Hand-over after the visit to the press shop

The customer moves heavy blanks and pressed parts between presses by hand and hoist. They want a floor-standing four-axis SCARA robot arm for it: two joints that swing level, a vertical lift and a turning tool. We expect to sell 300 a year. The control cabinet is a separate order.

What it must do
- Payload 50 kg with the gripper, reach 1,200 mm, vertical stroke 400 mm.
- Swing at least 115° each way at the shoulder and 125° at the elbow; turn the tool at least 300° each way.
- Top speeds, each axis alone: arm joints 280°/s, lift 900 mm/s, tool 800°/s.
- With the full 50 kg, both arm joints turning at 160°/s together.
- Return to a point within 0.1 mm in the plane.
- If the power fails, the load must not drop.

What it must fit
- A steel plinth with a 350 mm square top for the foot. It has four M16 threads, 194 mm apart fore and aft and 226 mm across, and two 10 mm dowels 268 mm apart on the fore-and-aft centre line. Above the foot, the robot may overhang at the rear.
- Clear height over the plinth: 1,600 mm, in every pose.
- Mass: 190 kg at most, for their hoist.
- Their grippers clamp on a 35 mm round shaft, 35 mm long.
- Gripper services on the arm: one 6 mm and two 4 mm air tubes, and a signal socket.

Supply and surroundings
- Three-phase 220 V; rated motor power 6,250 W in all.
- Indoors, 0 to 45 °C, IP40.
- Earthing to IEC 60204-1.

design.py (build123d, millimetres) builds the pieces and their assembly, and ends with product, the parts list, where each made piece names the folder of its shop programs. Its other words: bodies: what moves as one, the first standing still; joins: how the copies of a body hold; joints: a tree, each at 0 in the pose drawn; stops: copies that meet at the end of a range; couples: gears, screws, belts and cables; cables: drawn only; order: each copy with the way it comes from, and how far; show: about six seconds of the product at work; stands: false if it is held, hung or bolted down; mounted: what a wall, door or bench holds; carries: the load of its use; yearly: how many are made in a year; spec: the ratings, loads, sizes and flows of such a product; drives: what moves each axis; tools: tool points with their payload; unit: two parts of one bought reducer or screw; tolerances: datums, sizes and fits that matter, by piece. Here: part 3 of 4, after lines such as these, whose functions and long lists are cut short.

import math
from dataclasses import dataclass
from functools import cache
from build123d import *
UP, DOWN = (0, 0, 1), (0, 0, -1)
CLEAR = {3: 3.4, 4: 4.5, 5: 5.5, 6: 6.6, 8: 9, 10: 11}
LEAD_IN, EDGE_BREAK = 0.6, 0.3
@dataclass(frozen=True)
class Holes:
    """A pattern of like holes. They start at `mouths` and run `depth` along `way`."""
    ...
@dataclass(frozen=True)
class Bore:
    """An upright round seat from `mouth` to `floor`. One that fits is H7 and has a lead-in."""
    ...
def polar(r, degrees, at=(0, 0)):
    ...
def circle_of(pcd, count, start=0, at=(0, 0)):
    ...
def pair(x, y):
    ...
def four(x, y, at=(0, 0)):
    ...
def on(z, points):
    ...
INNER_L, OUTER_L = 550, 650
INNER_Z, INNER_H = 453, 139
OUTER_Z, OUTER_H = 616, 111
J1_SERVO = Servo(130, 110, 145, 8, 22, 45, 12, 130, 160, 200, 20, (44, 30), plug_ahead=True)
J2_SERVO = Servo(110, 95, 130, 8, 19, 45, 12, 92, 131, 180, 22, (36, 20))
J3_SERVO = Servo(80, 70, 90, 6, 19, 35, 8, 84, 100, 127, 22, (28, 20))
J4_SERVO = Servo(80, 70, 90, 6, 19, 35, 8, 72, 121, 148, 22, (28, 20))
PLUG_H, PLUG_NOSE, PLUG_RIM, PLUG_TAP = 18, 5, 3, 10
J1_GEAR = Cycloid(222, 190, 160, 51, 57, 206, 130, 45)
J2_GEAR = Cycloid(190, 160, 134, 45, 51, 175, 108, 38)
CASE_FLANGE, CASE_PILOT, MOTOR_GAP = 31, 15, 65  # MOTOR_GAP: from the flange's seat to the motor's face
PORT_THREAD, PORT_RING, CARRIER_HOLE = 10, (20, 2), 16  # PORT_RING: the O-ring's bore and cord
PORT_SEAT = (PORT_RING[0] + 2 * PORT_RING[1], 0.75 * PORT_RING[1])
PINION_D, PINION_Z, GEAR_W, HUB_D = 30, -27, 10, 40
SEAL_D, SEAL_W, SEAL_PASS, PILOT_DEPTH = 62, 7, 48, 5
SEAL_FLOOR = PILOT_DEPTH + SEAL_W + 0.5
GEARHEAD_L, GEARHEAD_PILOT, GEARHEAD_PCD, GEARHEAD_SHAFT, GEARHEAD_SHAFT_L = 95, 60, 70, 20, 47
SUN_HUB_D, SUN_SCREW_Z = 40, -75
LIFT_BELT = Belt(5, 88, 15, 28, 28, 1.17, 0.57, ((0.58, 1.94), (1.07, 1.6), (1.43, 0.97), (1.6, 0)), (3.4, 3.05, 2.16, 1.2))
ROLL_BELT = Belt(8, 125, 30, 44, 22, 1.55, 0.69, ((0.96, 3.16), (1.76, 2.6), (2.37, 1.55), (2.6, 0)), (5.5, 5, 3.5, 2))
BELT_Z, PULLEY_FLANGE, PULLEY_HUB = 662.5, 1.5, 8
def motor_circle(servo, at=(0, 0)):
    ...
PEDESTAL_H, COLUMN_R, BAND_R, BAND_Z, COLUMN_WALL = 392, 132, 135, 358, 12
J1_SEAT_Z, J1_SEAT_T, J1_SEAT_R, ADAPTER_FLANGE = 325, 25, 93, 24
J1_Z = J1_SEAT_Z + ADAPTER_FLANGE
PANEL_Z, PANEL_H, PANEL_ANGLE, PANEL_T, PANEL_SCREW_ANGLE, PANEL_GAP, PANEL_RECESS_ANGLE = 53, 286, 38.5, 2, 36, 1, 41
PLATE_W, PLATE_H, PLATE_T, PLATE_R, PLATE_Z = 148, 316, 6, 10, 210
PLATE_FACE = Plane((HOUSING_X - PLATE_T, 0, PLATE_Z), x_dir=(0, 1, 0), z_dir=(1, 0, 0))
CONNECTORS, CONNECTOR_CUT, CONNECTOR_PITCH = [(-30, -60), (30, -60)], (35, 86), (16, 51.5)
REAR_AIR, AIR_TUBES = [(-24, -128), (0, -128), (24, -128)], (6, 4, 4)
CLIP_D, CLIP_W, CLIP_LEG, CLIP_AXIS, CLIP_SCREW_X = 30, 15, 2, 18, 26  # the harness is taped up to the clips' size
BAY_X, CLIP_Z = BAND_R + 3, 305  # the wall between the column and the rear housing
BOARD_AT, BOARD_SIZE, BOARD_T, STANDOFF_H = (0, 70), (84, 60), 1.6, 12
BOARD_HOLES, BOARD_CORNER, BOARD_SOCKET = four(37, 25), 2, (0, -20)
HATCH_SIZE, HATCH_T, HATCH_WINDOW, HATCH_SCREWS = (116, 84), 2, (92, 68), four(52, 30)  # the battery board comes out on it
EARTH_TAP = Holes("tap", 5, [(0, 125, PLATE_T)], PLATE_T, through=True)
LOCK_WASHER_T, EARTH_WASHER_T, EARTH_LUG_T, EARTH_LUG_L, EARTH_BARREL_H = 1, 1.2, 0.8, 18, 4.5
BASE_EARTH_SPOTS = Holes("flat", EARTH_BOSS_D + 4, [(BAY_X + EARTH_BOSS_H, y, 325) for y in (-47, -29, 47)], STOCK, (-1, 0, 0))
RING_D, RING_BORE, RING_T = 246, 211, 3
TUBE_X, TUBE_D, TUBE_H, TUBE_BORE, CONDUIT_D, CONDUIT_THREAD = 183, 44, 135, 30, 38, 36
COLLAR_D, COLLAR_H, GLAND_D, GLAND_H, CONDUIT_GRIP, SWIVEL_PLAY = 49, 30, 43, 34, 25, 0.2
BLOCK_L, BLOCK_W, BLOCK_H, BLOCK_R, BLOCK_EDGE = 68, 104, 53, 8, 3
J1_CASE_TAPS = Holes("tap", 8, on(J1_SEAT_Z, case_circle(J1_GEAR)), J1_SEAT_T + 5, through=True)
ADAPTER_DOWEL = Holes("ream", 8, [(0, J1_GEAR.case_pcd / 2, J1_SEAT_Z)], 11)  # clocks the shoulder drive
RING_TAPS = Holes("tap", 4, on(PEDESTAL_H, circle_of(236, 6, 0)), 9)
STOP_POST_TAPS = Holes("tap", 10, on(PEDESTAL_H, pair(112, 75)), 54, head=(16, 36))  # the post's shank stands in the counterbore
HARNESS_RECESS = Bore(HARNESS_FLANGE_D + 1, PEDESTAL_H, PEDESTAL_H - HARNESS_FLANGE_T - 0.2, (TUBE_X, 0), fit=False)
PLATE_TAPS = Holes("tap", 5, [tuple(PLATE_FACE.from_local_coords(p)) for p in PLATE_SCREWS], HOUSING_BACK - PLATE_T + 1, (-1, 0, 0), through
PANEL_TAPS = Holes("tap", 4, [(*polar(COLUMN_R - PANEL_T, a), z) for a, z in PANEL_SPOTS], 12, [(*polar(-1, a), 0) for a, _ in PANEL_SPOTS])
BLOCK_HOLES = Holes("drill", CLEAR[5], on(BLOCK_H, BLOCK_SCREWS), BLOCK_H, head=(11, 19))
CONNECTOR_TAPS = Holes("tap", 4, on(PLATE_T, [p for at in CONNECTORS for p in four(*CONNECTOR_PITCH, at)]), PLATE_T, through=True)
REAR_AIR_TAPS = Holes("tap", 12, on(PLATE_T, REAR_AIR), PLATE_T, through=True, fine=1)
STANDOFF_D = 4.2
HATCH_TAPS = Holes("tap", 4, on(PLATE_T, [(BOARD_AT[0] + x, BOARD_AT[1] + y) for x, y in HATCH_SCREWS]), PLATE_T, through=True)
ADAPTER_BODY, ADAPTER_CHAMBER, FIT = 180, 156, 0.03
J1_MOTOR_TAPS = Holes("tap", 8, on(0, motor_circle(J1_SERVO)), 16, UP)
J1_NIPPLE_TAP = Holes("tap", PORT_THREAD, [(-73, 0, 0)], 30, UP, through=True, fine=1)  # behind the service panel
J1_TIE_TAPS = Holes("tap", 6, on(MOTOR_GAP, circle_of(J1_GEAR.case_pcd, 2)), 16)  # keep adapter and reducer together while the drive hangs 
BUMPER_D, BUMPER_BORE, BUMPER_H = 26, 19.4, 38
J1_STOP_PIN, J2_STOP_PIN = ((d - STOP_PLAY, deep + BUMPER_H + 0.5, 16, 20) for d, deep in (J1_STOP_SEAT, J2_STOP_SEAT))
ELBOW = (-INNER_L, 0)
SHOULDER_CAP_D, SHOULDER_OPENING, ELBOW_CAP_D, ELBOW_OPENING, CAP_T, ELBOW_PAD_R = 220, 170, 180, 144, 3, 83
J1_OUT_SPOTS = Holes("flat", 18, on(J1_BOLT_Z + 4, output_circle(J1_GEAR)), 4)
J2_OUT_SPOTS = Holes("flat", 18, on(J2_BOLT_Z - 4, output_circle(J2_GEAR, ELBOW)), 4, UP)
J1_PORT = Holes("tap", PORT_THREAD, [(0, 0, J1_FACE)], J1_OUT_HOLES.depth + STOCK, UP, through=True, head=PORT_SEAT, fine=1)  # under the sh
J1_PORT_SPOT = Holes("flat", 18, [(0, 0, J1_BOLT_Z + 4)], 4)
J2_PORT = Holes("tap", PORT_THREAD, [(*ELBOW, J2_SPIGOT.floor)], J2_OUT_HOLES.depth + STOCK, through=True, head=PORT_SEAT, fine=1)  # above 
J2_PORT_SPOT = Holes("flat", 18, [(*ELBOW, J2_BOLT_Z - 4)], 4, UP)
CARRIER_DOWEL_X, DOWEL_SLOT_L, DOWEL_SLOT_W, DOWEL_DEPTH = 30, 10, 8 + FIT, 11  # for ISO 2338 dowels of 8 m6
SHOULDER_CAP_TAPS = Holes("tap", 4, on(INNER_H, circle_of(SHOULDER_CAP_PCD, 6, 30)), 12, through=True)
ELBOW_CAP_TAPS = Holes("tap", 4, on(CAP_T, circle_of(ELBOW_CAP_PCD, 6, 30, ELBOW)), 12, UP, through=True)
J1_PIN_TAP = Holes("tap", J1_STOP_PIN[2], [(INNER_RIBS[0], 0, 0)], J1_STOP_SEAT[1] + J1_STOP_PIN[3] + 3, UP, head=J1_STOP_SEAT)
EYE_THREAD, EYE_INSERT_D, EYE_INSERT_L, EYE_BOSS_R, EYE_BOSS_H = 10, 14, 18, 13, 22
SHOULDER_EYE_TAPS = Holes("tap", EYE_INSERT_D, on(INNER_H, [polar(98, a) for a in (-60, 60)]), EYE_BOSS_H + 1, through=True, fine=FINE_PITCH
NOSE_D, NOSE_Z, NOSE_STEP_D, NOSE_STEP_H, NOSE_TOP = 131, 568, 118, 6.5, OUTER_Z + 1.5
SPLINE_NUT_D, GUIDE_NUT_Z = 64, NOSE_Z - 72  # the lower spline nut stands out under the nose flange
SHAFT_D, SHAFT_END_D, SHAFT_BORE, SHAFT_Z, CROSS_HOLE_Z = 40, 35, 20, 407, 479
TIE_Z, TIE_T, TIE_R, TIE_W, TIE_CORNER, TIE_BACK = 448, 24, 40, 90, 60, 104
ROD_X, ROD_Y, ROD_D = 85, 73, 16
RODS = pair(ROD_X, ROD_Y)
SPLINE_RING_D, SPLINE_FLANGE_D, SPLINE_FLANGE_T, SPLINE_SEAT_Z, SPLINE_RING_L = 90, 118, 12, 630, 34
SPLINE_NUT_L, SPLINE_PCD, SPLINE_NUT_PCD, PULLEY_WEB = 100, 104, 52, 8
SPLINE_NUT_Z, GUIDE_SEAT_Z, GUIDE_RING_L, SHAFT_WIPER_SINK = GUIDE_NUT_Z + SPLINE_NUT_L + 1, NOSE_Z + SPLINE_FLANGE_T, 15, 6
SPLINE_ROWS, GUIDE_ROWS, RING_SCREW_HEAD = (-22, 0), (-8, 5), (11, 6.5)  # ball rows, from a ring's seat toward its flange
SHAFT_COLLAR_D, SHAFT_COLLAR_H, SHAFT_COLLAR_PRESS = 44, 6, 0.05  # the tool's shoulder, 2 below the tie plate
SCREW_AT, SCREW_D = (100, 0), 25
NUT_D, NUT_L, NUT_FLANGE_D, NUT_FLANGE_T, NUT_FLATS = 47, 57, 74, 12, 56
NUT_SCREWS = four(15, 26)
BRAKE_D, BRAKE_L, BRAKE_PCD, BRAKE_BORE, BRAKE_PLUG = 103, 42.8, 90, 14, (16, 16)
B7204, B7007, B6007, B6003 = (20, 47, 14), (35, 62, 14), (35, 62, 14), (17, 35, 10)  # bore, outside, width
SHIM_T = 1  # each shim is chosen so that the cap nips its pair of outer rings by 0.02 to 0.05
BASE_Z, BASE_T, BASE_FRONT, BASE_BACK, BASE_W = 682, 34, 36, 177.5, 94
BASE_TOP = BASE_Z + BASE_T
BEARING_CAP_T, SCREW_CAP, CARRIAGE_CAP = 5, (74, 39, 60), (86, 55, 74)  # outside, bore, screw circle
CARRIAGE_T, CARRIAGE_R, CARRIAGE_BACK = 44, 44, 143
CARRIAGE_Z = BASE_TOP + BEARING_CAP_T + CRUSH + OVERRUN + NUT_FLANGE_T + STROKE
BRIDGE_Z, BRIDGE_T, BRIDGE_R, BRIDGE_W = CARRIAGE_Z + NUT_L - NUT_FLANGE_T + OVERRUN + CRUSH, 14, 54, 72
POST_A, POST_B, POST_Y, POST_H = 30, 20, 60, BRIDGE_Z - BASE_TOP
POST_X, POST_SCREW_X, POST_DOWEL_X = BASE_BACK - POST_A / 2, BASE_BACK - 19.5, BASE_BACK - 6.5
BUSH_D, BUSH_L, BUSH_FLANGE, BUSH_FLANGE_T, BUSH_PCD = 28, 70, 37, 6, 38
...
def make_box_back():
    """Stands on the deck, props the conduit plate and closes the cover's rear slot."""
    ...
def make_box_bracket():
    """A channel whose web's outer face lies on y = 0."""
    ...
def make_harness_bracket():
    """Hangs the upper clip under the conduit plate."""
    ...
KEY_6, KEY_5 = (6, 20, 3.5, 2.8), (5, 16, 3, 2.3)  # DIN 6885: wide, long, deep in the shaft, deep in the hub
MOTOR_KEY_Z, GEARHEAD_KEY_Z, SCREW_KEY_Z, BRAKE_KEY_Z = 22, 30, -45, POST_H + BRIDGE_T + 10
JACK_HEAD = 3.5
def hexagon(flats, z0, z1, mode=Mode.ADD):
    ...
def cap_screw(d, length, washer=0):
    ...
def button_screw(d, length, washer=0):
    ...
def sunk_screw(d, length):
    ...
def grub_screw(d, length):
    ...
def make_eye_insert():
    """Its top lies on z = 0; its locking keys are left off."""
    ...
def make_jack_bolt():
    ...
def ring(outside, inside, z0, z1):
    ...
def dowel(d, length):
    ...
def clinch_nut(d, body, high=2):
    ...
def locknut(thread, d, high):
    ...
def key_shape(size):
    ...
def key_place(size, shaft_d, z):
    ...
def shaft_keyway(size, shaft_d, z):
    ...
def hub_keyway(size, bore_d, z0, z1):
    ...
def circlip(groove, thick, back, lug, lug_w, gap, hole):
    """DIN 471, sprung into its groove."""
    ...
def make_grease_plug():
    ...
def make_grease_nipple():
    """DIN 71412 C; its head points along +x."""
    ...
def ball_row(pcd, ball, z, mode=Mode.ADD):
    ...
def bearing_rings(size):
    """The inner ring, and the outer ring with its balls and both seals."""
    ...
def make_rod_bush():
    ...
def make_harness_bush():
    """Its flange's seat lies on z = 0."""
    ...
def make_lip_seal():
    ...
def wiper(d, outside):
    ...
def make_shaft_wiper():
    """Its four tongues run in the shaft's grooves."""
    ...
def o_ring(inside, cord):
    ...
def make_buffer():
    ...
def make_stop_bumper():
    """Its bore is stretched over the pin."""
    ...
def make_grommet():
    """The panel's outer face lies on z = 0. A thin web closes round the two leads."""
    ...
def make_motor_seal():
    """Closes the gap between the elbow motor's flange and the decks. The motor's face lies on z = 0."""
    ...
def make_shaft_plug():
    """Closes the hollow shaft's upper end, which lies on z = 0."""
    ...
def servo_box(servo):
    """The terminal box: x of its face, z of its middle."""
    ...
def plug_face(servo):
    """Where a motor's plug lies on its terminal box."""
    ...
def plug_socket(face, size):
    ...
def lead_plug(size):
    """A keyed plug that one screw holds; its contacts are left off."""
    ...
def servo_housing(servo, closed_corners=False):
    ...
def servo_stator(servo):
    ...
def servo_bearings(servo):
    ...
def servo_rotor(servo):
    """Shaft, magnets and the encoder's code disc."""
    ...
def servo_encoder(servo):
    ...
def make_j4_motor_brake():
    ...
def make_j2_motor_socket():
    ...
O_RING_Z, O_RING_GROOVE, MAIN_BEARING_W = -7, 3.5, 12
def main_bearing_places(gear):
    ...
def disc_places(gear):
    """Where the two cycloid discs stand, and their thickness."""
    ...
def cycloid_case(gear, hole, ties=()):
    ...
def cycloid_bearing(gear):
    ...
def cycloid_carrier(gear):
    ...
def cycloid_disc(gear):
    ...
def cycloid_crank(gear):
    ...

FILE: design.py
def input_gear(servo):
    start, floor, end = 4.5 - MOTOR_GAP, servo.shaft_l - MOTOR_GAP, PINION_Z + GEAR_W
    with BuildPart() as gear:
        turn([(servo.shaft, start), (HUB_D, start), (HUB_D, PINION_Z - 5), (HUB_D - 3.2, PINION_Z - 2), (PINION_D, PINION_Z - 2), (PINION_D, end), (CLEAR[6], end), (CLEAR[6], floor), (servo.shaft, floor)])
        hub_keyway(KEY_6, servo.shaft, start, PINION_Z - 4)
    return gear.part


def make_gearhead_case():
    with BuildPart() as case:
        disc(80, 0, -62)
        prism(rounded(J4_SERVO.frame, J4_SERVO.frame, 6), -62, -GEARHEAD_L)
        disc(GEARHEAD_PILOT - FIT, 0, 3)
        turn([(0, 3), (25.1, 3), (25.1, -24), (66, -24), (66, -54), (40.1, -54), (40.1, 4 - GEARHEAD_L), (J4_SERVO.pilot, 4 - GEARHEAD_L), (J4_SERVO.pilot, -GEARHEAD_L), (0, -GEARHEAD_L)], mode=CUT)
        disc(6, 0, -11, *GEARHEAD_HOLES.flat(), mode=CUT)
        disc(6, -GEARHEAD_L, 15 - GEARHEAD_L, *motor_circle(J4_SERVO), mode=CUT)
        pierce(7, Plane((0, J4_SERVO.frame / 2, SUN_SCREW_Z), z_dir=(0, 1, 0)), [(0, 0)], J4_SERVO.frame / 2)  # for the hub's key
    return case.part


def make_gearhead_output():
    """Shaft, planet carrier and three planets."""
    d, collar = GEARHEAD_SHAFT - 0.02, GEARHEAD_SHAFT_L - ROLL_BELT.width - 5
    with BuildPart() as output:
        turn([(0, GEARHEAD_SHAFT_L - 0.5), (d - 1, GEARHEAD_SHAFT_L - 0.5), (d, GEARHEAD_SHAFT_L - 1), (d, collar), (25, collar), (25, -24.1), (58, -24.1), (58, -34), (0, -34)])
        disc(10, -34, -36, *circle_of(36.3, 3))
        disc(29, -36, -52, *circle_of(36.3, 3))
        shaft_keyway(KEY_6, GEARHEAD_SHAFT, GEARHEAD_KEY_Z)
        disc(8, GEARHEAD_SHAFT_L - 22, GEARHEAD_SHAFT_L, mode=CUT)
    return output.part


def make_gearhead_sun():
    start, floor = 5 - GEARHEAD_L, J4_SERVO.shaft_l + 1 - GEARHEAD_L
    with BuildPart() as sun:
        turn([(0, -35.5), (7, -35.5), (7, -53.5), (SUN_HUB_D, -53.5), (SUN_HUB_D, start), (J4_SERVO.shaft, start), (J4_SERVO.shaft, floor), (0, floor)])
        hub_keyway(KEY_6, J4_SERVO.shaft, start, floor)
        pierce(5, Plane((0, SUN_HUB_D / 2, SUN_SCREW_Z), z_dir=(0, 1, 0)), [(0, 0)], SUN_HUB_D / 2)
    return sun.part


# ---------------------------------------------------------------- bought: ball screw, brake and ball spline

SCREW_END = (BELT_Z - LIFT_BELT.width / 2 - 2.5 - BASE_TOP, BELT_Z + LIFT_BELT.width / 2 + 2.5 + PULLEY_HUB - BASE_TOP)  # the pulley's seat
SCREW_END_D, SCREW_CLIP_Z = 17, POST_H + B6003[2]
SHAFT_SHOULDERS = (TIE_Z + TIE_SEAT.floor - 0.5 - SHAFT_Z, CARRIAGE_Z + CARRIAGE_SEAT.floor + SHIM_T - SHAFT_Z)
SHAFT_THREAD_Z, SHAFT_COLLAR_Z, GROOVE_R, GROOVE_PCD = SHAFT_SHOULDERS[1] + 2 * B7007[2], SHAFT_SHOULDERS[0] - B6007[2] - SHAFT_COLLAR_H, 3, 43
SHAFT_L, GROOVES = SHAFT_THREAD_Z + 11, circle_of(GROOVE_PCD, 4, 45)
BRAKE_SOCKET = Plane((BRAKE_D / 2 + 2, 0, 28), x_dir=UP, z_dir=(1, 0, 0))


def make_ball_screw():
    """Its shoulder on the fixed bearings lies on z = 0."""
    top, (end, seat) = POST_H + BRIDGE_T, SCREW_END
    shoulder = top - BRAKE_HUB_GAP
    with BuildPart() as screw:
        turn([
            (0, end), (SCREW_END_D - 1, end), (SCREW_END_D - 0.02, end + 0.5), (SCREW_END_D - 0.02, seat), (B7204[0], seat), (B7204[0], 0),
            (SCREW_D, 0), (SCREW_D, POST_H), (B6003[0], POST_H), (B6003[0], SCREW_CLIP_Z), (16.2, SCREW_CLIP_Z), (16.2, SCREW_CLIP_Z + 1.1),
            (B6003[0], SCREW_CLIP_Z + 1.1), (B6003[0], shoulder), (BRAKE_BORE - 0.02, shoulder), (BRAKE_BORE - 0.02, top + 21.5), (BRAKE_BORE - 1, top + 22), (0, top + 22),
        ])
        shaft_keyway(KEY_5, SCREW_END_D, SCREW_KEY_Z)
        shaft_keyway(KEY_5, BRAKE_BORE, BRAKE_KEY_Z)
    return screw.part


def make_ball_nut():
    with BuildPart() as nut:
        disc(NUT_FLANGE_D, -NUT_FLANGE_T, 0)
        Box(NUT_FLATS, NUT_FLANGE_D, 2 * NUT_FLANGE_T, mode=Mode.INTERSECT)
        turn([(0, 0), (NUT_D - FIT, 0), (NUT_D - FIT, NUT_L - NUT_FLANGE_T - 0.8), (NUT_D - 1.6, NUT_L - NUT_FLANGE_T), (0, NUT_L - NUT_FLANGE_T)])
        disc(SCREW_D, -NUT_L, NUT_L, mode=CUT)
        drill(Holes("drill", CLEAR[6], on(-NUT_FLANGE_T, NUT_SCREWS), NUT_FLANGE_T, UP, head=(11, 6.5)))
    return nut.part


def make_brake_coil():
    screws = circle_of(BRAKE_PCD, 3, 180)
    with BuildPart() as coil:
        turn([(31, 13.2), (BRAKE_D, 13.2), (BRAKE_D, BRAKE_L - 1), (BRAKE_D - 2, BRAKE_L), (31, BRAKE_L)])
        disc(9, 0, 14, *screws)
        extrude(BRAKE_SOCKET * rounded(*BRAKE_PLUG, 2), 4, dir=(-1, 0, 0))
        plug_socket(BRAKE_SOCKET, BRAKE_PLUG)
        disc(5.3, 0, BRAKE_L, *screws, mode=CUT)
    return coil.part


def make_brake_armature():
    with BuildPart() as plate:
        add(ring(BRAKE_D - 1, 31, 7, 13))
        disc(9.4, 7, 13, *circle_of(BRAKE_PCD, 3, 180), mode=CUT)
    return plate.part


def make_brake_disc():
    with BuildPart() as rotor:
        turn([(BRAKE_BORE, 0), (79, 0), (79, 7), (30, 7), (30, 20), (BRAKE_BORE, 20)])
        hub_keyway(KEY_5, BRAKE_BORE, 0, 20)
    return rotor.part


def make_spline_shaft():
    low, high = SHAFT_SHOULDERS
    end, journal = SHAFT_END_D, SHAFT_END_D - 0.01  # the upper bearings slide on by hand, and the locknut clamps them
    with BuildPart() as shaft:
        turn([
            (SHAFT_BORE, 0), (end - 1.2, 0), (end, LEAD_IN), (end, low), (SHAFT_D, low), (SHAFT_D, high),
            (journal, high), (journal, SHAFT_THREAD_Z), (end, SHAFT_THREAD_Z), (end, SHAFT_L - 1), (end - 2, SHAFT_L), (SHAFT_BORE, SHAFT_L),
        ])
        disc(2 * GROOVE_R, GUIDE_NUT_Z - SHAFT_Z, high, *GROOVES, mode=CUT)
        block(-end, end, end / 2 - 1.5, end, 5, 30, CUT)  # flat for the tool's clamp hub
        pierce(5, Plane.XZ, [(0, CROSS_HOLE_Z - SHAFT_Z)], SHAFT_D)
    return shaft.part


def spline_nut(rows):
    """`rows` are the heights of the ball rows that it turns on."""
    with BuildPart() as nut:
        turn([(SHAFT_D + 0.4, 0), (SPLINE_NUT_D - 2, 0), (SPLINE_NUT_D - FIT, 1), (SPLINE_NUT_D - FIT, SPLINE_NUT_L - LEAD_IN), (SPLINE_NUT_D - 1.2, SPLINE_NUT_L), (SHAFT_D + 0.4, SPLINE_NUT_L)])
        disc(2 * GROOVE_R - 0.06, 16, SPLINE_NUT_L - 16, *GROOVES)
        for z in rows:
            ball_row(SPLINE_NUT_D + 2, 7.06, z, CUT)
    return nut.part


def make_spline_nut():
    with BuildPart() as nut:
        add(spline_nut([SPLINE_SEAT_Z - SPLINE_NUT_Z + z for z in SPLINE_ROWS]))
        disc(5, SPLINE_NUT_L - 15, SPLINE_NUT_L, *circle_of(SPLINE_NUT_PCD, 6), mode=CUT)
    return nut.part


def make_guide_nut():
    with BuildPart() as nut:
        add(spline_nut([GUIDE_SEAT_Z - GUIDE_NUT_Z - z for z in GUIDE_ROWS]))
        bore(Bore(SHAFT_WIPER_D, 0, SHAFT_WIPER_SINK + WIPER_H))
    return nut.part


def spline_ring(pilot, rows, screws):
    """Its flange's seat lies on z = 0."""
    with BuildPart() as outer:
        turn([(SPLINE_NUT_D + 3, -pilot), (SPLINE_RING_D - 1.2, -pilot), (SPLINE_RING_D - FIT, LEAD_IN - pilot), (SPLINE_RING_D - FIT, 0), (SPLINE_FLANGE_D, 0), (SPLINE_FLANGE_D, SPLINE_FLANGE_T), (SPLINE_NUT_D + 3, SPLINE_FLANGE_T)])
        for z in rows:
            ball_row(SPLINE_NUT_D + 2, 7, z)
        for z in (1 - pilot, SPLINE_FLANGE_T - 2):  # seals
            add(ring(SPLINE_NUT_D + 4, SPLINE_NUT_D + 0.1, z, z + 1))
        drill(Holes("drill", CLEAR[6], on(SPLINE_FLANGE_T, screws.flat()), SPLINE_FLANGE_T, head=RING_SCREW_HEAD))
    return outer.part


# ---------------------------------------------------------------- bought: belts and pulleys. The belt's middle lies on z = 0, the driven pulley on the origin


def belt_geometry(belt):
    """Pitch radii, the slant of the straight runs, and their length."""
    r1, r2 = belt.driven * belt.pitch / math.tau, belt.driver * belt.pitch / math.tau
    slant = math.asin((r1 - r2) / belt.centres)
    return r1, r2, slant, belt.centres * math.cos(slant)


def belt_point(belt, s, h):
    """The point s along the loop, clockwise from the top of the driven pulley, and h outside the pitch line."""
    r1, r2, a, run = belt_geometry(belt)
    wrap = r2 * (math.pi - 2 * a)
    if s < run:
        return (r1 + h) * math.sin(a) + s * math.cos(a), (r1 + h) * math.cos(a) - s * math.sin(a)
    if s < run + wrap:
        return polar(r2 + h, math.degrees(math.pi / 2 - a - (s - run) / r2), (belt.centres, 0))
    s -= run + wrap
    if s < run:
        return belt.centres + (r2 + h) * math.sin(a) - s * math.cos(a), -(r2 + h) * math.cos(a) - s * math.sin(a)
    return polar(r1 + h, math.degrees(a - math.pi / 2 - (s - run) / r1))


def toothed_belt(belt):
    r1, r2, a, _ = belt_geometry(belt)
    half = [(u, -belt.land - depth) for u, depth in belt.tooth]
    tooth = [(-u, h) for u, h in half[::-1]] + half
    near, far = polar(r1 + belt.back, 90 - math.degrees(a)), polar(r2 + belt.back, 90 - math.degrees(a), (belt.centres, 0))
    with BuildLine() as back:
        Line(near, far)
        ThreePointArc(far, (belt.centres + r2 + belt.back, 0), (far[0], -far[1]))
        Line((far[0], -far[1]), (near[0], -near[1]))
        ThreePointArc((near[0], -near[1]), (-r1 - belt.back, 0), near)
    inside = Wire.make_polygon([belt_point(belt, (k + 0.5) * belt.pitch + u, h) for k in range(belt.teeth) for u, h in tooth])
    with BuildPart() as loop:
        prism(Face(back.wire(), [inside]), -belt.width / 2, belt.width / 2)
    return loop.part


def pulley_blank(belt, driver):
    """Teeth and flanges, the grooves in step with the belt."""
    r1, r2, a, run = belt_geometry(belt)
    r, teeth, start = (r2, belt.driver, run) if driver else (r1, belt.driven, 0)
    mouth, bottom, depth, corner = belt.groove
    tip, face = r - belt.land - 0.04, belt.width / 2 + 1
    with BuildSketch() as groove:
        Polygon((0.3, mouth / 2), (-depth, bottom / 2), (-depth, -bottom / 2), (0.3, -mouth / 2), align=None)
        fillet(groove.vertices().sort_by(Axis.X)[:2], corner)
    with BuildPart() as pulley:
        with BuildSketch():
            Circle(tip)
            with PolarLocations(tip, teeth, math.degrees(math.pi / 2 - a - (belt.pitch / 2 - start) / r)):
                add(groove.sketch, mode=CUT)
        extrude(amount=face, both=True)
        for side in (-1, 1):
            disc(2 * round(r + 2), side * face, side * (face + PULLEY_FLANGE))
    return pulley.part


SET_SCREW_Z, PULLEY_HUB_D = LIFT_BELT.width / 2 + 2.5 + PULLEY_HUB / 2, 34


def lift_pulley(driver, bore_d, key):
    with BuildPart() as pulley:
        add(pulley_blank(LIFT_BELT, driver))
        disc(PULLEY_HUB_D, 0, SET_SCREW_Z + PULLEY_HUB / 2)
        disc(bore_d, -30, 30, mode=CUT)
        hub_keyway(key, bore_d, -30, 30)
        for x, y in ((1, 0), (0, 1)):
            pierce(5, Plane((x * PULLEY_HUB_D / 2, y * PULLEY_HUB_D / 2, SET_SCREW_Z), z_dir=(x, y, 0)), [(0, 0)], PULLEY_HUB_D / 2)
    return pulley.part


def set_screw_places(bore_d, key):
    """One screw bears on the key, the other on the shaft."""
    over_key = bore_d / 2 + key[0] - key[2]
    return [Plane((over_key + 5, 0, SET_SCREW_Z), z_dir=(1, 0, 0)).location, Plane((0, bore_d / 2 - 0.01 + 5, SET_SCREW_Z), z_dir=(0, 1, 0)).location]


def make_gearhead_pulley():
    with BuildPart() as pulley:
        add(pulley_blank(ROLL_BELT, True))
        disc(GEARHEAD_SHAFT, -30, 30, mode=CUT)
        hub_keyway(KEY_6, GEARHEAD_SHAFT, -30, 30)
    return pulley.part


def make_spline_pulley():
    seat = SPLINE_NUT_Z + SPLINE_NUT_L - BELT_Z
    with BuildPart() as pulley:
        add(pulley_blank(ROLL_BELT, False))
        disc(SPLINE_NUT_D + 14, 0, seat + PULLEY_WEB)
        disc(SPLINE_NUT_D, -30, seat, mode=CUT)
        disc(SHAFT_D + 2, seat, seat + PULLEY_WEB, mode=CUT)
        disc(CLEAR[5], seat, seat + PULLEY_WEB, *circle_of(SPLINE_NUT_PCD, 6), mode=CUT)
    return pulley.part


# ---------------------------------------------------------------- bought: connectors and fittings. Each stands on z = 0 and reaches through its panel

CONNECTOR_BACK, FITTING_BACK = 21, 22


def make_connector():
    """Size 16B bulkhead housing with its insert and locking lever."""
    with BuildPart() as connector:
        prism(rounded(44, 114, 5), 0, 4)
        prism(rounded(43, 93, 5), 4, 29)
        prism(rounded(37, 87, 3), 8, 29, mode=CUT)
        prism(rounded(34, 78, 2), -CONNECTOR_BACK, 24)
        disc(3, 12, 24, *[(x, 8 * k - 28) for x in (-7, 7) for k in range(8)], mode=CUT)
        for side in (-1, 1):
            block(-25, 4, side * 46.5, side * 47.5, 14, 35)
        extrude(Plane.XZ * rounded(7, 9, 3, (-25, 31)), 51, both=True)
        disc(CLEAR[4], 0, 4, *four(*CONNECTOR_PITCH), mode=CUT)
    return connector.part


def air_fitting(tube):
    with BuildPart() as fitting:
        turn([(0, -FITTING_BACK), (10, -FITTING_BACK), (10, -13), (12, -12), (12, 0), (12.5, 0), (12.5, 10), (8, 10), (8, 11.5), (11, 11.5), (11, 13), (0, 13)])
        hexagon(14, 0, 6)
        disc(tube + 0.1, -FITTING_BACK, 13, mode=CUT)
    return fitting.part


def make_user_socket():
    """A round signal socket with its screw cap on."""
    return turned([(0, -FITTING_BACK), (20, -FITTING_BACK), (20, -13), (24, -12), (24, 0), (38, 0), (38, 12, 1), (30, 12), (30, 40, 1.5), (0, 40)])


def fitting_spigot(length):
    return [(TUBE_BORE, -length), (CONDUIT_THREAD - 1.5, -length), (CONDUIT_THREAD, 1 - length), (CONDUIT_THREAD, 0), (TUBE_D, 0)]


def swivel_socket(top):
    """The inside of a swivel's sleeve; the claws that grip the conduit's corrugations are left off."""
    return [(CONDUIT_D + 1, top), (CONDUIT_D + 0.1, top - 1), (CONDUIT_D + 0.1, top - CONDUIT_GRIP), (TUBE_BORE, top - CONDUIT_GRIP), (TUBE_BORE, 2)]


def collar_journal(play):
    """The face on which the collar's sleeve turns, upward; a rib keeps it in."""
    d, rib = 41.5 + play, 45 + play
    return [(d, 2 - play), (d, 12 - play), (rib, 12 - play), (rib, 18 + play), (d, 18 + play), (d, COLLAR_H)]


def make_conduit_collar():
    barrel = [(COLLAR_D, 7, 10), (COLLAR_D, COLLAR_H - 7, 10), (TUBE_D + 1, COLLAR_H)]
    return turned([*fitting_spigot(12), *barrel, *collar_journal(SWIVEL_PLAY)[::-1], (TUBE_BORE, 2 - SWIVEL_PLAY)])


def make_collar_swivel():
    return turned(collar_journal(0) + swivel_socket(COLLAR_H))


def gland_journal(play):
    """The face on which the gland's sleeve turns, upward; a flange keeps it in."""
    flange, neck = 39.5 + play, 35 + play
    return [(flange, 2 - play), (flange, 4.5 + play), (neck, 4.5 + play), (neck, 7 - play)]


def make_conduit_gland():
    journal = gland_journal(SWIVEL_PLAY)
    return turned([*fitting_spigot(16), (TUBE_D, journal[-1][1]), *journal[::-1], (TUBE_BORE, journal[0][1])])


def make_gland_swivel():
    journal = gland_journal(0)
    return turned([*journal, (GLAND_D, journal[-1][1]), (GLAND_D, GLAND_H, 1), *swivel_socket(GLAND_H)])


def p_clip(d, width, leg, axis, screw_x, wall, hole):
    """Its legs lie on z = 0, and the cable runs along y; band and lining are one solid."""
    with BuildPart() as clip:
        with BuildSketch(Plane.XZ):
            Rectangle(screw_x + width / 2, leg, align=(Align.MIN, Align.MIN))
            with Locations((0, axis)):
                Circle(d / 2 + wall)
                Circle(d / 2, mode=CUT)
        extrude(amount=width / 2, both=True)
        disc(hole, 0, leg, (screw_x, 0), mode=CUT)
    return clip.part


def make_harness_clip():
    return p_clip(CLIP_D, CLIP_W, CLIP_LEG, CLIP_AXIS, CLIP_SCREW_X, wall=2.8, hole=6.4)


def make_lead_clip():
    return p_clip(BRAKE_LEAD_D, LEAD_CLIP_W, LEAD_CLIP_LEG, LEAD_CLIP_AXIS, LEAD_CLIP_SCREW_X, wall=1.8, hole=4.3)


def make_earth_lug():
    with BuildPart() as lug:
        disc(10, 0, EARTH_LUG_T)
        block(0, EARTH_LUG_L, -2.5, 2.5, 0, EARTH_LUG_T)
        block(10, EARTH_LUG_L, -2.5, 2.5, 0, EARTH_BARREL_H)
        disc(5.3, 0, EARTH_LUG_T, mode=CUT)
    return lug.part


# ---------------------------------------------------------------- places

FLIP = Rot(180, 0, 0)
J2_X, J4_AXIS = -INNER_L, -INNER_L - OUTER_L
INNER, OUTER = Pos(0, 0, INNER_Z), Pos(J2_X, 0, OUTER_Z)
J1_UNIT, J2_UNIT = Pos(0, 0, J1_Z), Pos(J2_X, 0, J2_Z) * FLIP
J1_MOTOR, J2_MOTOR = J1_UNIT * Pos(0, 0, -MOTOR_GAP), J2_UNIT * Pos(0, 0, -MOTOR_GAP)
PLATE = PLATE_FACE.location
BLOCK = Pos(TUBE_X, 0, PEDESTAL_H)


def lift(z, x=0, y=0):
    return Pos(J4_AXIS + x, y, z)


BASE, CARRIAGE, BRIDGE, TIE, HOOD = lift(BASE_Z), lift(CARRIAGE_Z), lift(BRIDGE_Z), lift(TIE_Z), lift(RIM_Z)
SCREW, SHAFT = lift(BASE_TOP, *SCREW_AT), lift(SHAFT_Z)
J3_PLATE, J4_PLATE = lift(BASE_Z, J3_X), lift(BASE_Z, J4_X)
J3_MOTOR, GEARHEAD = J3_PLATE * Pos(0, 0, MOTOR_PLATE_T) * FLIP, J4_PLATE * Pos(0, 0, MOTOR_PLATE_T) * FLIP
J4_MOTOR = GEARHEAD * Pos(0, 0, -GEARHEAD_L)
BOX = lift(RIM_Z, BOX_X)
BOX_LID, HOOD_LID = BOX * Pos(0, 0, BOX_LID_Z), HOOD * Pos(0, 0, HOOD_H - HOOD_LID_T)
HATCH = PLATE * Pos(*BOARD_AT, PLATE_T)
BOARD = HATCH * Pos(0, 0, HATCH_T - STANDOFF_H) * Rot(0, 180, 0)
COLLAR, GLAND, BRAKE = BLOCK * Pos(0, 0, BLOCK_H + TUBE_H), BOX_LID * Pos(*CONDUIT_AT, BOX_LID_T), BRIDGE * Pos(*SCREW_AT, BRIDGE_T)
MOTORS = [(J1_MOTOR, J1_SERVO), (J2_MOTOR, J2_SERVO), (J3_MOTOR, J3_SERVO), (J4_MOTOR, J4_SERVO)]
PLUGS = [motor * plug_face(servo).location for motor, servo in MOTORS] + [BRAKE * BRAKE_SOCKET.location]
HANGER = BOX_LID * Plane((HANGER_X, CLIP_SCREW_X, 0), x_dir=(0, -1, 0), z_dir=DOWN).location
CLIPS = [Plane((BAY_X, 0, CLIP_Z), x_dir=(0, 1, 0), z_dir=(1, 0, 0)).location, BOX_LID * Plane((HANGER_X, 0, -HANGER_NUT_Z), x_dir=(0, 1, 0), z_dir=(-1, 0, 0)).location]
LEAD_CLIPS = [lift(BASE_TOP, POST_X + LEAD_CLIP_SCREW_X, POST_Y) * Plane(mouth, x_dir=(-1, 0, 0), z_dir=-way).location for mouth, way in POST_CLIP_TAPS.each()]
SIDES = [Rot(0, 0, 180), Rot(0, 0, 0)]
TENSION, LIFT_JACK_GAP = lift(BASE_Z, TENSION_X), J3_X - MOTOR_PLATE_L / 2 - BASE_BACK
GUIDE_RING = lift(GUIDE_SEAT_Z) * FLIP
# Where each earth washer lies, with its lug's tail along x: on the connector plate, in the box lid, three in the pedestal, two in the outer arm.
EARTHS = [
    PLATE * Pos(*EARTH_TAP.flat()[0], 0) * FLIP, BOX_LID * Plane(LID_EARTH_TAP.mouths[0], x_dir=(0, -1, 0), z_dir=DOWN).location,
    *[Plane(mouth + way * BASE_EARTH_SPOTS.depth, x_dir=DOWN, z_dir=-way).location for mouth, way in BASE_EARTH_SPOTS.each()],
    *[OUTER * Pos(*mouth) * Rot(0, 0, 180) for mouth in ARM_EARTH_TAPS.mouths],
]


def seats(frame, holes, grip=0):
    """Where the screws of a pattern sit: `grip` short of its mouths, or down in its counterbores."""
    return [frame * Plane(mouth + way * (holes.head[1] - grip), z_dir=-way).location for mouth, way in holes.each()]


def spots(frame, points, z=0, turned_over=False):
    return [frame * Pos(x, y, z) * (FLIP if turned_over else Pos()) for x, y in points]


def hood_side(points, y, outward=1):
    """Places on both flanks of the hood, y from its middle."""
    return [HOOD * Plane((x, side * y, z), z_dir=(0, side * outward, 0)).location for side in (-1, 1) for x, z in points]


if __name__ == "__main__":
    key_6, key_5, plug, clinch_4 = key_shape(KEY_6), key_shape(KEY_5), make_grease_plug(), clinch_nut(4, 7.9)
    stop_post, fitting, connector, lip_seal, buffer = make_stop_post(), air_fitting(AIR_TUBES[0]), make_connector(), make_lip_seal(), make_buffer()
    post, rod, bush, lug, wall, bracket = make_lift_post(), make_guide_rod(), make_rod_bush(), make_hood_lug(), make_box_wall(), make_box_bracket()
    j1_bearing, j1_disc, j1_crank = cycloid_bearing(J1_GEAR), cycloid_disc(J1_GEAR), cycloid_crank(J1_GEAR)
    j2_bearing, j2_disc, j2_crank = cycloid_bearing(J2_GEAR), cycloid_disc(J2_GEAR), cycloid_crank(J2_GEAR)
    rings_7204, rings_7007, rings_6007, rings_6003 = (bearing_rings(size) for size in (B7204, B7007, B6007, B6003))
    dowel_8, dowel_6, standoff, clinch_5 = dowel(8, 20), dowel(6, 16), ring(STANDOFF_D, 3, 0, STANDOFF_H), clinch_nut(5, 8.7)
    set_screw, jack_bolt, bumper, rod_wiper = grub_screw(5, 5), make_jack_bolt(), make_stop_bumper(), wiper(ROD_D, ROD_WIPER_D)
    eye_plug, port_ring, small_plug, stop_seats = grub_screw(EYE_THREAD, 16), o_ring(*PORT_RING), lead_plug(J3_SERVO.plug), seats(INNER, J1_PIN_TAP) + seats(OUTER, J2_PIN_TAP)
    small_fitting, floor_plug, gear_seal, clip, lead_clip = air_fitting(AIR_TUBES[1]), grub_screw(8, 8), ring(10, 6.2, 0, 1), make_harness_clip(), make_lead_clip()
    screw_bearings = [SCREW * Pos(0, 0, -k * B7204[2]) for k in (2, 1)]
    shaft_bearings = [SHAFT * Pos(0, 0, SHAFT_SHOULDERS[1] + k * B7007[2]) for k in (0, 1)]
    tie_bearing = SHAFT * Pos(0, 0, SHAFT_SHOULDERS[0] - B6007[2])
    screw_pulley, motor_pulley = lift(BELT_Z, *SCREW_AT), lift(BELT_Z, J3_X)
    eye_insert, earth_washer, earth_lug, earth_grip = make_eye_insert(), ring(10, 5.3, 0, EARTH_WASHER_T), make_earth_lug(), Pos(0, 0, EARTH_WASHER_T + EARTH_LUG_T)
    assembly = Compound(children=[
        Pos() * make_pedestal(),  # Pedestal-1
        Pos(0, 0, PEDESTAL_H) * make_top_ring(),  # Top ring-1
        *[p * button_screw(4, 10) for p in seats(Pos(), RING_TAPS, RING_T)],  # Ring screw
        *[p * stop_post for p in seats(Pos(), STOP_POST_TAPS)],  # Stop post
        Pos(0, 0, PANEL_Z) * make_service_panel(),  # Service panel-1
        *[p * button_screw(4, 10, LOCK_WASHER_T) for p in seats(Pos(), PANEL_TAPS, PANEL_T + LOCK_WASHER_T)],  # Panel screw
        PLATE * make_connector_plate(),  # Connector plate-1

        *[p * button_screw(5, 12) for p in seats(Pos(), PLATE_TAPS, PLATE_T)],  # Plate screw
        PLATE * Pos(*CONNECTORS[0], PLATE_T) * connector,  # Power connector-1
        PLATE * Pos(*CONNECTORS[1], PLATE_T) * Rot(0, 0, 180) * connector,  # Signal connector-1
        *[p * button_screw(4, 10) for p in seats(PLATE, CONNECTOR_TAPS, 4)],  # Connector screw
        seats(PLATE, REAR_AIR_TAPS)[0] * fitting,  # Air inlet-1
        *[p * small_fitting for p in seats(PLATE, REAR_AIR_TAPS)[1:]],  # Small air inlet
        HATCH * make_battery_hatch(),  # Battery hatch-1
        *[p * button_screw(4, 10, LOCK_WASHER_T) for p in seats(PLATE, HATCH_TAPS, HATCH_T + LOCK_WASHER_T)],  # Hatch screw
        *[p * standoff for p in spots(HATCH, BOARD_HOLES, HATCH_T, True)],  # Standoff
        BOARD * make_battery_board(),  # Battery board-1
        *[p * button_screw(3, 8) for p in spots(BOARD, BOARD_HOLES, BOARD_T)],  # Board screw
        *[p * earth_washer for p in EARTHS],  # Earth washer
        *[p * Pos(0, 0, EARTH_WASHER_T) * earth_lug for p in EARTHS],  # Earth lug
        *[p * earth_grip * cap_screw(5, 8) for p in EARTHS[:2]],  # Earth screw
        *[p * earth_grip * cap_screw(5, 12) for p in EARTHS[2:]],  # Casting earth screw
        Pos(*HARNESS_RECESS.at, HARNESS_RECESS.floor) * make_harness_bush(),  # Harness bush-1
        BLOCK * make_conduit_block(),  # Conduit block-1
        *[p * cap_screw(5, 45, LOCK_WASHER_T) for p in seats(BLOCK, BLOCK_HOLES, LOCK_WASHER_T)],  # Block screw
        BLOCK * Pos(0, 0, BLOCK_H) * make_conduit_tube(),  # Conduit tube-1
        COLLAR * make_conduit_collar(),  # Conduit collar-1
        COLLAR * make_collar_swivel(),  # Collar swivel-1
        seats(Pos(), ADAPTER_DOWEL, -ADAPTER_DOWEL.depth)[0] * dowel_8,  # Adapter dowel-1
        J1_MOTOR * make_motor_adapter(),  # Motor adapter-1
        J1_MOTOR * servo_housing(J1_SERVO),  # J1 motor-1
        J1_MOTOR * servo_stator(J1_SERVO),  # J1 stator-1
        J1_MOTOR * servo_bearings(J1_SERVO),  # J1 rotor bearings-1
        J1_MOTOR * servo_encoder(J1_SERVO),  # J1 encoder-1
        J1_MOTOR * servo_rotor(J1_SERVO),  # J1 rotor-1
        *[p * cap_screw(8, 25) for p in seats(J1_MOTOR, J1_MOTOR_TAPS, J1_SERVO.flange)],  # J1 motor screw
        *[motor * key_place(KEY_6, servo.shaft, MOTOR_KEY_Z) * key_6 for motor, servo in MOTORS],  # Motor key
        *[unit * Pos(0, 0, PINION_Z + GEAR_W) * gear_seal for unit in (J1_UNIT, J2_UNIT)],  # Gear screw seal
        *[unit * Pos(0, 0, PINION_Z + GEAR_W + 1) * cap_screw(6, 16) for unit in (J1_UNIT, J2_UNIT)],  # Gear screw
        *[motor * Pos(0, 0, SEAL_FLOOR - SEAL_W) * lip_seal for motor in (J1_MOTOR, J2_MOTOR)],  # Lip seal
        J1_MOTOR * Plane(J1_NIPPLE_TAP.mouths[0], x_dir=(-1, 0, 0), z_dir=DOWN).location * make_grease_nipple(),  # Grease nipple-1
        *[p * plug for p in seats(INNER, J1_PORT_SPOT, -J1_PORT_SPOT.depth) + seats(INNER, J2_PORT_SPOT, -J2_PORT_SPOT.depth) + seats(OUTER, J2_PLUG_TAP)],  # Grease plug
        *[p * port_ring for port in (J1_PORT, J2_PORT) for p in seats(INNER, port, PORT_SEAT[1] / 2)],  # Port O-ring
        J1_UNIT * input_gear(J1_SERVO),  # J1 input gear-1
        J1_UNIT * cycloid_case(J1_GEAR, CLEAR[8], J1_TIE_TAPS.flat()),  # J1 case-1
        *[p * cap_screw(6, 45) for p in seats(J1_MOTOR, J1_TIE_TAPS, CASE_FLANGE)],  # J1 tie screw
        J1_UNIT * cycloid_carrier(J1_GEAR),  # J1 carrier-1
        *[J1_UNIT * Pos(0, 0, z) * j1_bearing for z in main_bearing_places(J1_GEAR)],  # J1 main bearing
        *[J1_UNIT * Pos(0, 0, z) * j1_disc for z in disc_places(J1_GEAR)[0]],  # J1 cycloid disc
        *[p * j1_crank for p in spots(J1_UNIT, circle_of(2 * J1_GEAR.crank_r, 3, 90))],  # J1 crankshaft
        J1_UNIT * Pos(0, 0, O_RING_Z) * o_ring(J1_GEAR.body - 6, 3),  # J1 O-ring-1
        *[p * cap_screw(8, 70) for p in seats(Pos(), J1_CASE_TAPS, ADAPTER_FLANGE + CASE_FLANGE)],  # J1 case screw
        *[unit * Pos(CARRIER_DOWEL_X, 0, gear.face - 10) * dowel_8 for unit, gear in ((J1_UNIT, J1_GEAR), (J2_UNIT, J2_GEAR))],  # Carrier dowel
        INNER * make_inner_arm(),  # Inner arm-1
        *[p * cap_screw(10, 35) for p in seats(INNER, J1_OUT_SPOTS, -J1_OUT_SPOTS.depth)],  # J1 output screw
        *[p * cap_screw(10, 35) for p in seats(INNER, J2_OUT_SPOTS, -J2_OUT_SPOTS.depth)],  # J2 output screw
        INNER * Pos(0, 0, INNER_H) * make_shoulder_cap(),  # Shoulder cap-1
        *[p * sunk_screw(4, 12) for p in seats(INNER, SHOULDER_CAP_TAPS, CAP_T)],  # Shoulder cap screw
        INNER * Pos(*ELBOW, CAP_T) * FLIP * make_elbow_cap(),  # Elbow cap-1
        *[p * sunk_screw(4, 12) for p in seats(INNER, ELBOW_CAP_TAPS, CAP_T)],  # Elbow cap screw
        stop_seats[0] * make_shoulder_stop_pin(),  # Shoulder stop pin-1
        stop_seats[1] * make_stop_pin(),  # Stop pin-1
        *[p * Pos(0, 0, pin[1] - BUMPER_H) * bumper for p, pin in zip(stop_seats, (J1_STOP_PIN, J2_STOP_PIN))],  # Stop bumper
        *[p * eye_insert for p in seats(INNER, SHOULDER_EYE_TAPS) + seats(OUTER, ELBOW_EYE_TAPS)],  # Eyebolt insert
        *[p * eye_plug for p in seats(OUTER, ELBOW_EYE_TAPS, DECK_T)],  # Eyebolt plug
        J2_UNIT * input_gear(J2_SERVO),  # J2 input gear-1
        J2_UNIT * cycloid_case(J2_GEAR, 8),  # J2 case-1
        J2_UNIT * cycloid_carrier(J2_GEAR),  # J2 carrier-1
        *[J2_UNIT * Pos(0, 0, z) * j2_bearing for z in main_bearing_places(J2_GEAR)],  # J2 main bearing
        *[J2_UNIT * Pos(0, 0, z) * j2_disc for z in disc_places(J2_GEAR)[0]],  # J2 cycloid disc
        *[p * j2_crank for p in spots(J2_UNIT, circle_of(2 * J2_GEAR.crank_r, 3, 90))],  # J2 crankshaft
        J2_UNIT * Pos(0, 0, O_RING_Z) * o_ring(J2_GEAR.body - 6, 3),  # J2 O-ring-1
        OUTER * make_outer_arm(),  # Outer arm-1
        *[p * floor_plug for p in seats(OUTER, FIXTURE_TAPS)],  # Floor plug
        *[p * cap_screw(8, 40) for p in seats(OUTER, J2_CASE_HOLES)],  # J2 case screw
        J2_MOTOR * servo_housing(J2_SERVO, closed_corners=True),  # J2 motor-1
        J2_MOTOR * Pos(servo_box(J2_SERVO)[0], 0, servo_box(J2_SERVO)[1]) * Rot(0, 90, 0) * make_j2_motor_socket(),  # J2 motor socket-1
        J2_MOTOR * servo_stator(J2_SERVO),  # J2 stator-1
        J2_MOTOR * servo_bearings(J2_SERVO),  # J2 rotor bearings-1
        J2_MOTOR * servo_encoder(J2_SERVO),  # J2 encoder-1
        J2_MOTOR * servo_rotor(J2_SERVO),  # J2 rotor-1
        *[p * cap_screw(8, 25) for p in seats(OUTER, J2_MOTOR_TAPS, J2_SERVO.flange)],  # J2 motor screw
        OUTER * Pos(0, 0, J2_MOTOR_Z) * make_motor_seal(),  # Motor seal-1
        lift(SPLINE_SEAT_Z) * spline_ring(SPLINE_RING_L, SPLINE_ROWS, NOSE_TAPS),  # Spline ring-1
        lift(SPLINE_NUT_Z) * make_spline_nut(),  # Spline nut-1
        SHAFT * make_spline_shaft(),  # Spline shaft-1
        lift(NOSE_Z) * make_nose_flange(),  # Nose flange-1
        *[p * cap_screw(6, 35) for p in spots(lift(SPLINE_SEAT_Z), NOSE_TAPS.flat(), SPLINE_FLANGE_T - RING_SCREW_HEAD[1])],  # Nose screw
        GUIDE_RING * spline_ring(GUIDE_RING_L, GUIDE_ROWS, GUIDE_TAPS),  # Guide ring-1
        lift(GUIDE_NUT_Z) * make_guide_nut(),  # Guide nut-1
        *[p * cap_screw(6, 16) for p in spots(GUIDE_RING, GUIDE_TAPS.flat(), SPLINE_FLANGE_T - RING_SCREW_HEAD[1])],  # Guide screw
        lift(GUIDE_NUT_Z + SHAFT_WIPER_SINK) * make_shaft_wiper(),  # Shaft wiper-1
        *[p * rod_wiper for p in spots(lift(OUTER_Z), RODS)],  # Rod wiper
        lift(BELT_Z) * make_spline_pulley(),  # Spline pulley-1
        *[p * cap_screw(5, 20) for p in spots(lift(SPLINE_NUT_Z), circle_of(SPLINE_NUT_PCD, 6), SPLINE_NUT_L + PULLEY_WEB)],  # Pulley screw
        lift(BELT_Z) * toothed_belt(ROLL_BELT),  # Roll belt-1
        screw_pulley * toothed_belt(LIFT_BELT),  # Lift belt-1
        BASE * make_lift_base(),  # Lift base-1
        *[p * dowel_8 for p in spots(BASE, BASE_DOWELS, -ARM_DOWELS.depth)],  # Base dowel
        *[p * cap_screw(8, 40) for p in seats(BASE, BASE_HOLES)],  # Base screw
        BASE * Pos(*SCREW_AT, SCREW_SEAT.floor) * ring(B7204[1], 37, 0, SHIM_T),  # Screw shim-1
        *[p * rings_7204[0] for p in screw_bearings],  # Screw bearing inner
        *[p * rings_7204[1] for p in screw_bearings],  # Screw bearing outer
        SCREW * make_screw_cap(),  # Screw cap-1
        *[p * sunk_screw(5, 16) for p in seats(BASE, SCREW_CAP_TAPS, BEARING_CAP_T)],  # Screw cap screw
        SCREW * make_ball_screw(),  # Ball screw-1
        CARRIAGE * Pos(*SCREW_AT) * make_ball_nut(),  # Ball nut-1
        screw_bearings[0] * FLIP * locknut(B7204[0], 32, 6),  # Screw locknut-1
        *[SCREW * key_place(KEY_5, d, z) * key_5 for d, z in ((SCREW_END_D, SCREW_KEY_Z), (BRAKE_BORE, BRAKE_KEY_Z))],  # Screw key
        screw_pulley * lift_pulley(False, SCREW_END_D, KEY_5),  # Screw pulley-1
        *[screw_pulley * p * set_screw for p in set_screw_places(SCREW_END_D, KEY_5)],  # Screw pulley set screw
        *[p * bush for p in spots(BASE, RODS, BASE_T)],  # Rod bush
        *[p * cap_screw(4, 12) for p in seats(BASE, BUSH_TAPS, BUSH_FLANGE_T - 4)],  # Bush screw
        *[p * buffer for p in seats(BASE, LOWER_BUFFER_TAPS) + seats(BRIDGE, UPPER_BUFFER_TAPS)],  # Buffer
        *[p * post for p in spots(BASE, pair(POST_X, POST_Y), BASE_T)],  # Lift post
        *[p * dowel_6 for z in (BASE_TOP, BRIDGE_Z) for p in spots(lift(z), pair(POST_DOWEL_X, POST_Y), -8)],  # Post dowel
        *[p * cap_screw(8, 40) for p in seats(BASE, BASE_POST_HOLES)],  # Post screw
        CARRIAGE * make_carriage(),  # Carriage-1
        *[p * cap_screw(6, 20) for p in seats(CARRIAGE, NUT_TAPS, NUT_FLANGE_T - 6.5)],  # Nut screw
        CARRIAGE * Pos(0, 0, CARRIAGE_SEAT.floor) * ring(B7007[1], 50, 0, SHIM_T),  # Shaft shim-1
        *[p * rings_7007[0] for p in shaft_bearings],  # Shaft bearing inner
        *[p * rings_7007[1] for p in shaft_bearings],  # Shaft bearing outer
        CARRIAGE * Pos(0, 0, CARRIAGE_T) * make_carriage_cap(),  # Carriage cap-1
        *[p * sunk_screw(5, 16) for p in seats(CARRIAGE, CARRIAGE_CAP_TAPS, BEARING_CAP_T)],  # Carriage cap screw
        CARRIAGE * Pos(0, 0, CARRIAGE_T) * locknut(B7007[0], 52, 8),  # Shaft locknut-1
        BRIDGE * Pos(*SCREW_AT) * rings_6003[0],  # Top bearing inner-1
        BRIDGE * Pos(*SCREW_AT) * rings_6003[1],  # Top bearing outer-1
        SCREW * Pos(0, 0, SCREW_CLIP_Z) * circlip(16.2, 1, 2.3, 3.8, 3.4, 3.3, 1.7),  # Screw circlip-1
        BRIDGE * make_lift_bridge(),  # Lift bridge-1
        *[p * cap_screw(8, 30) for p in seats(BRIDGE, BRIDGE_HOLES)],  # Bridge screw
        BRAKE * make_brake_coil(),  # Brake coil-1
        BRAKE * make_brake_armature(),  # Brake armature-1
        BRAKE * make_brake_disc(),  # Brake disc-1
        *[p * button_screw(5, 55) for p in seats(BRIDGE, BRAKE_TAPS, BRAKE_L)],  # Brake screw
        *[p * rod for p in spots(lift(ROD_Z), RODS)],  # Guide rod
        *[p * cap_screw(8, 30) for p in seats(CARRIAGE, CARRIAGE_ROD_HOLES)],  # Upper rod screw
        TIE * make_tie_plate(),  # Tie plate-1
        *[p * cap_screw(8, 20) for p in seats(TIE, TIE_HOLES)],  # Lower rod screw
        tie_bearing * rings_6007[0],  # Tie bearing inner-1
        tie_bearing * rings_6007[1],  # Tie bearing outer-1
        SHAFT * Pos(0, 0, SHAFT_COLLAR_Z) * make_shaft_collar(),  # Shaft collar-1
        SHAFT * Pos(0, 0, SHAFT_L) * make_shaft_plug(),  # Shaft plug-1
        J3_PLATE * make_lift_motor_plate(),  # Lift motor plate-1
        J3_MOTOR * servo_housing(J3_SERVO),  # J3 motor-1
        J3_MOTOR * servo_stator(J3_SERVO),  # J3 stator-1
        J3_MOTOR * servo_bearings(J3_SERVO),  # J3 rotor bearings-1
        J3_MOTOR * servo_encoder(J3_SERVO),  # J3 encoder-1
        J3_MOTOR * servo_rotor(J3_SERVO),  # J3 rotor-1
        *[p * cap_screw(6, 16) for p in seats(J3_PLATE, J3_MOTOR_TAPS, J3_SERVO.flange)],  # J3 motor screw
        motor_pulley * lift_pulley(True, J3_SERVO.shaft, KEY_6),  # Motor pulley-1
        *[motor_pulley * p * set_screw for p in set_screw_places(J3_SERVO.shaft, KEY_6)],  # Motor pulley set screw
        J4_PLATE * make_roll_motor_plate(),  # Roll motor plate-1
        GEARHEAD * make_gearhead_case(),  # Gearhead case-1
        GEARHEAD * make_gearhead_output(),  # Gearhead output-1
        GEARHEAD * make_gearhead_sun(),  # Gearhead sun-1
        GEARHEAD * Plane((0, J4_SERVO.shaft / 2 - 0.01 + 5, SUN_SCREW_Z), z_dir=(0, 1, 0)).location * set_screw,  # Sun set screw-1
        *[p * sunk_screw(6, 20) for p in seats(J4_PLATE, GEARHEAD_HOLES)],  # Gearhead screw
        GEARHEAD * key_place(KEY_6, GEARHEAD_SHAFT, GEARHEAD_KEY_Z) * key_6,  # Gearhead key-1
        lift(BELT_Z, J4_X) * make_gearhead_pulley(),  # Gearhead pulley-1
        GEARHEAD * Pos(0, 0, GEARHEAD_SHAFT_L) * ring(24, 8.4, 0, 2),  # End washer-1
        GEARHEAD * Pos(0, 0, GEARHEAD_SHAFT_L + 2) * cap_screw(8, 20),  # End screw-1
        J4_MOTOR * servo_housing(J4_SERVO),  # J4 motor-1
        J4_MOTOR * servo_stator(J4_SERVO),  # J4 stator-1
        J4_MOTOR * servo_bearings(J4_SERVO),  # J4 rotor bearings-1
        J4_MOTOR * servo_encoder(J4_SERVO),  # J4 encoder-1
        J4_MOTOR * make_j4_motor_brake(),  # J4 brake-1
        J4_MOTOR * servo_rotor(J4_SERVO),  # J4 rotor-1
        *[p * cap_screw(6, 20) for p in spots(J4_MOTOR, motor_circle(J4_SERVO), -J4_SERVO.flange, True)],  # J4 motor screw
        *[p * cap_screw(6, 25, 1.6) for p in seats(OUTER, MOTOR_PLATE_TAPS, MOTOR_PLATE_T + 1.6)],  # Slot screw
        TENSION * make_tension_bar(),  # Tension bar-1
        *[p * cap_screw(6, 25) for p in seats(TENSION, TENSION_HOLES)],  # Tension bar screw
        *[p * jack_bolt for p in seats(BASE, LIFT_JACK_TAPS, LIFT_JACK_GAP - JACK_HEAD) + seats(TENSION, TENSION_JACK_HOLES)],  # Jack bolt
        PLUGS[0] * lead_plug(J1_SERVO.plug),  # J1 plug-1
        PLUGS[1] * lead_plug(J2_SERVO.plug),  # J2 plug-1
        *[p * small_plug for p in PLUGS[2:4]],  # Motor plug
        PLUGS[4] * lead_plug(BRAKE_PLUG),  # Brake plug-1
        *[p * Pos(0, 0, PLUG_H) * cap_screw(4, 30) for p in PLUGS],  # Plug screw
        OUTER * Pos(0, 0, DECK_Z) * make_arm_deck(),  # Arm deck-1
        OUTER * Pos(0, 0, DECK_Z) * make_elbow_deck(),  # Elbow deck-1
        OUTER * Pos(*GROMMET_AT, OUTER_H) * make_grommet(),  # Grommet-1
        *[p * sunk_screw(4, 12) for p in seats(OUTER, DECK_TAPS, DECK_T)],  # Deck screw
        *[BOX * side * Pos(0, BRACKET_Y) * bracket for side in SIDES],  # Box bracket
        *[p * clinch_5 for p in spots(BOX_LID, BOX_LID_HOLES.flat() + WING_HOLES.flat(), -BRACKET_T, True)],  # Bracket nut
        *[p * cap_screw(5, 16) for p in seats(OUTER, BRACKET_TAPS, DECK_T + BRACKET_T)],  # Bracket screw
        *[BOX * side * wall for side in (Pos(0, 0, BOX_LID_Z + BOX_LID_SPIGOT) * FLIP, Pos())],  # Box wall
        BOX_LID * make_box_lid(),  # Box lid-1
        *[p * sunk_screw(5, 20) for p in seats(BOX_LID, BOX_LID_HOLES)],  # Lid screw
        BOX * Pos(BOX_L / 2, 0) * Rot(0, 0, -90) * make_box_back(),  # Box back-1
        *[p * clinch_5 for p in spots(OUTER, BOX_BACK_SCREWS, DECK_Z, True)],  # Deck nut
        *[p * cap_screw(5, 12) for p in spots(OUTER, BOX_BACK_SCREWS, OUTER_H + LUG_T)],  # Box foot screw
        *[p * button_screw(4, 10) for p in seats(BOX_LID, BOX_BACK_TAPS, LUG_T)],  # Box back screw
        BOX_LID * make_conduit_plate(),  # Conduit plate-1
        *[p * sunk_screw(5, 16) for p in seats(BOX_LID, WING_HOLES)],  # Wing screw
        GLAND * make_conduit_gland(),  # Conduit gland-1
        GLAND * make_gland_swivel(),  # Gland swivel-1
        BOX_LID * Pos(*SOCKET_AT, BOX_LID_T) * make_user_socket(),  # User socket-1
        seats(BOX_LID, TOP_AIR_TAPS)[0] * fitting,  # Air outlet-1
        *[p * small_fitting for p in seats(BOX_LID, TOP_AIR_TAPS)[1:]],  # Small air outlet
        HANGER * make_harness_bracket(),  # Harness bracket-1
        HANGER * Plane((0, -LUG_T, HANGER_NUT_Z), z_dir=(0, -1, 0)).location * clinch_nut(6, 11, 4),  # Harness nut-1

        *[p * cap_screw(5, 8) for p in seats(BOX_LID, HANGER_TAPS, LUG_T)],  # Harness bracket screw
        *[p * clip for p in CLIPS],  # Harness clip
        *[p * Pos(CLIP_SCREW_X, 0, CLIP_LEG) * button_screw(6, 10) for p in CLIPS],  # Clip screw
        *[p * lead_clip for p in LEAD_CLIPS],  # Lead clip
        *[p * Pos(LEAD_CLIP_SCREW_X, 0, LEAD_CLIP_LEG) * button_screw(4, 10) for p in LEAD_CLIPS],  # Lead clip screw
        *[HOOD * Pos(LUG_X, 0) * side * Pos(0, LID_W) * lug for side in SIDES],  # Hood lug
        *[p * clinch_4 for p in hood_side(HOOD_SCREWS[:1], LID_W - LUG_T, -1)],  # Lug nut
        *[p * cap_screw(5, 12) for p in seats(OUTER, LUG_TAPS, LUG_T)],  # Lug screw
        HOOD * make_hood_back(),  # Hood back-1
        *[p * clinch_4 for p in hood_side(HOOD_SCREWS[2:], LID_W - HOOD_BACK_T, -1)],  # Hood nut
        *[HOOD * Pos(HOOD_L + LOCK_WASHER_T, y, z) * Rot(0, 90, 0) * button_screw(4, 10, LOCK_WASHER_T) for y, z in HOOD_BACK_SCREWS],  # Back screw
        HOOD_LID * make_hood_lid(),  # Hood lid-1
        HOOD * make_hood_shell(),  # Hood shell-1
        *[p * button_screw(4, 10, LOCK_WASHER_T) for p in hood_side(HOOD_SCREWS, OUTER_W + LOCK_WASHER_T)],  # Hood screw
    ])

# ---------------------------------------------------------------- product

WHITE, BRIGHT, ANODISED, ZINC, AMBER = "#ecebe8 paint", "bright steel", "aluminium", "zinc steel", "#c8a01e plastic"
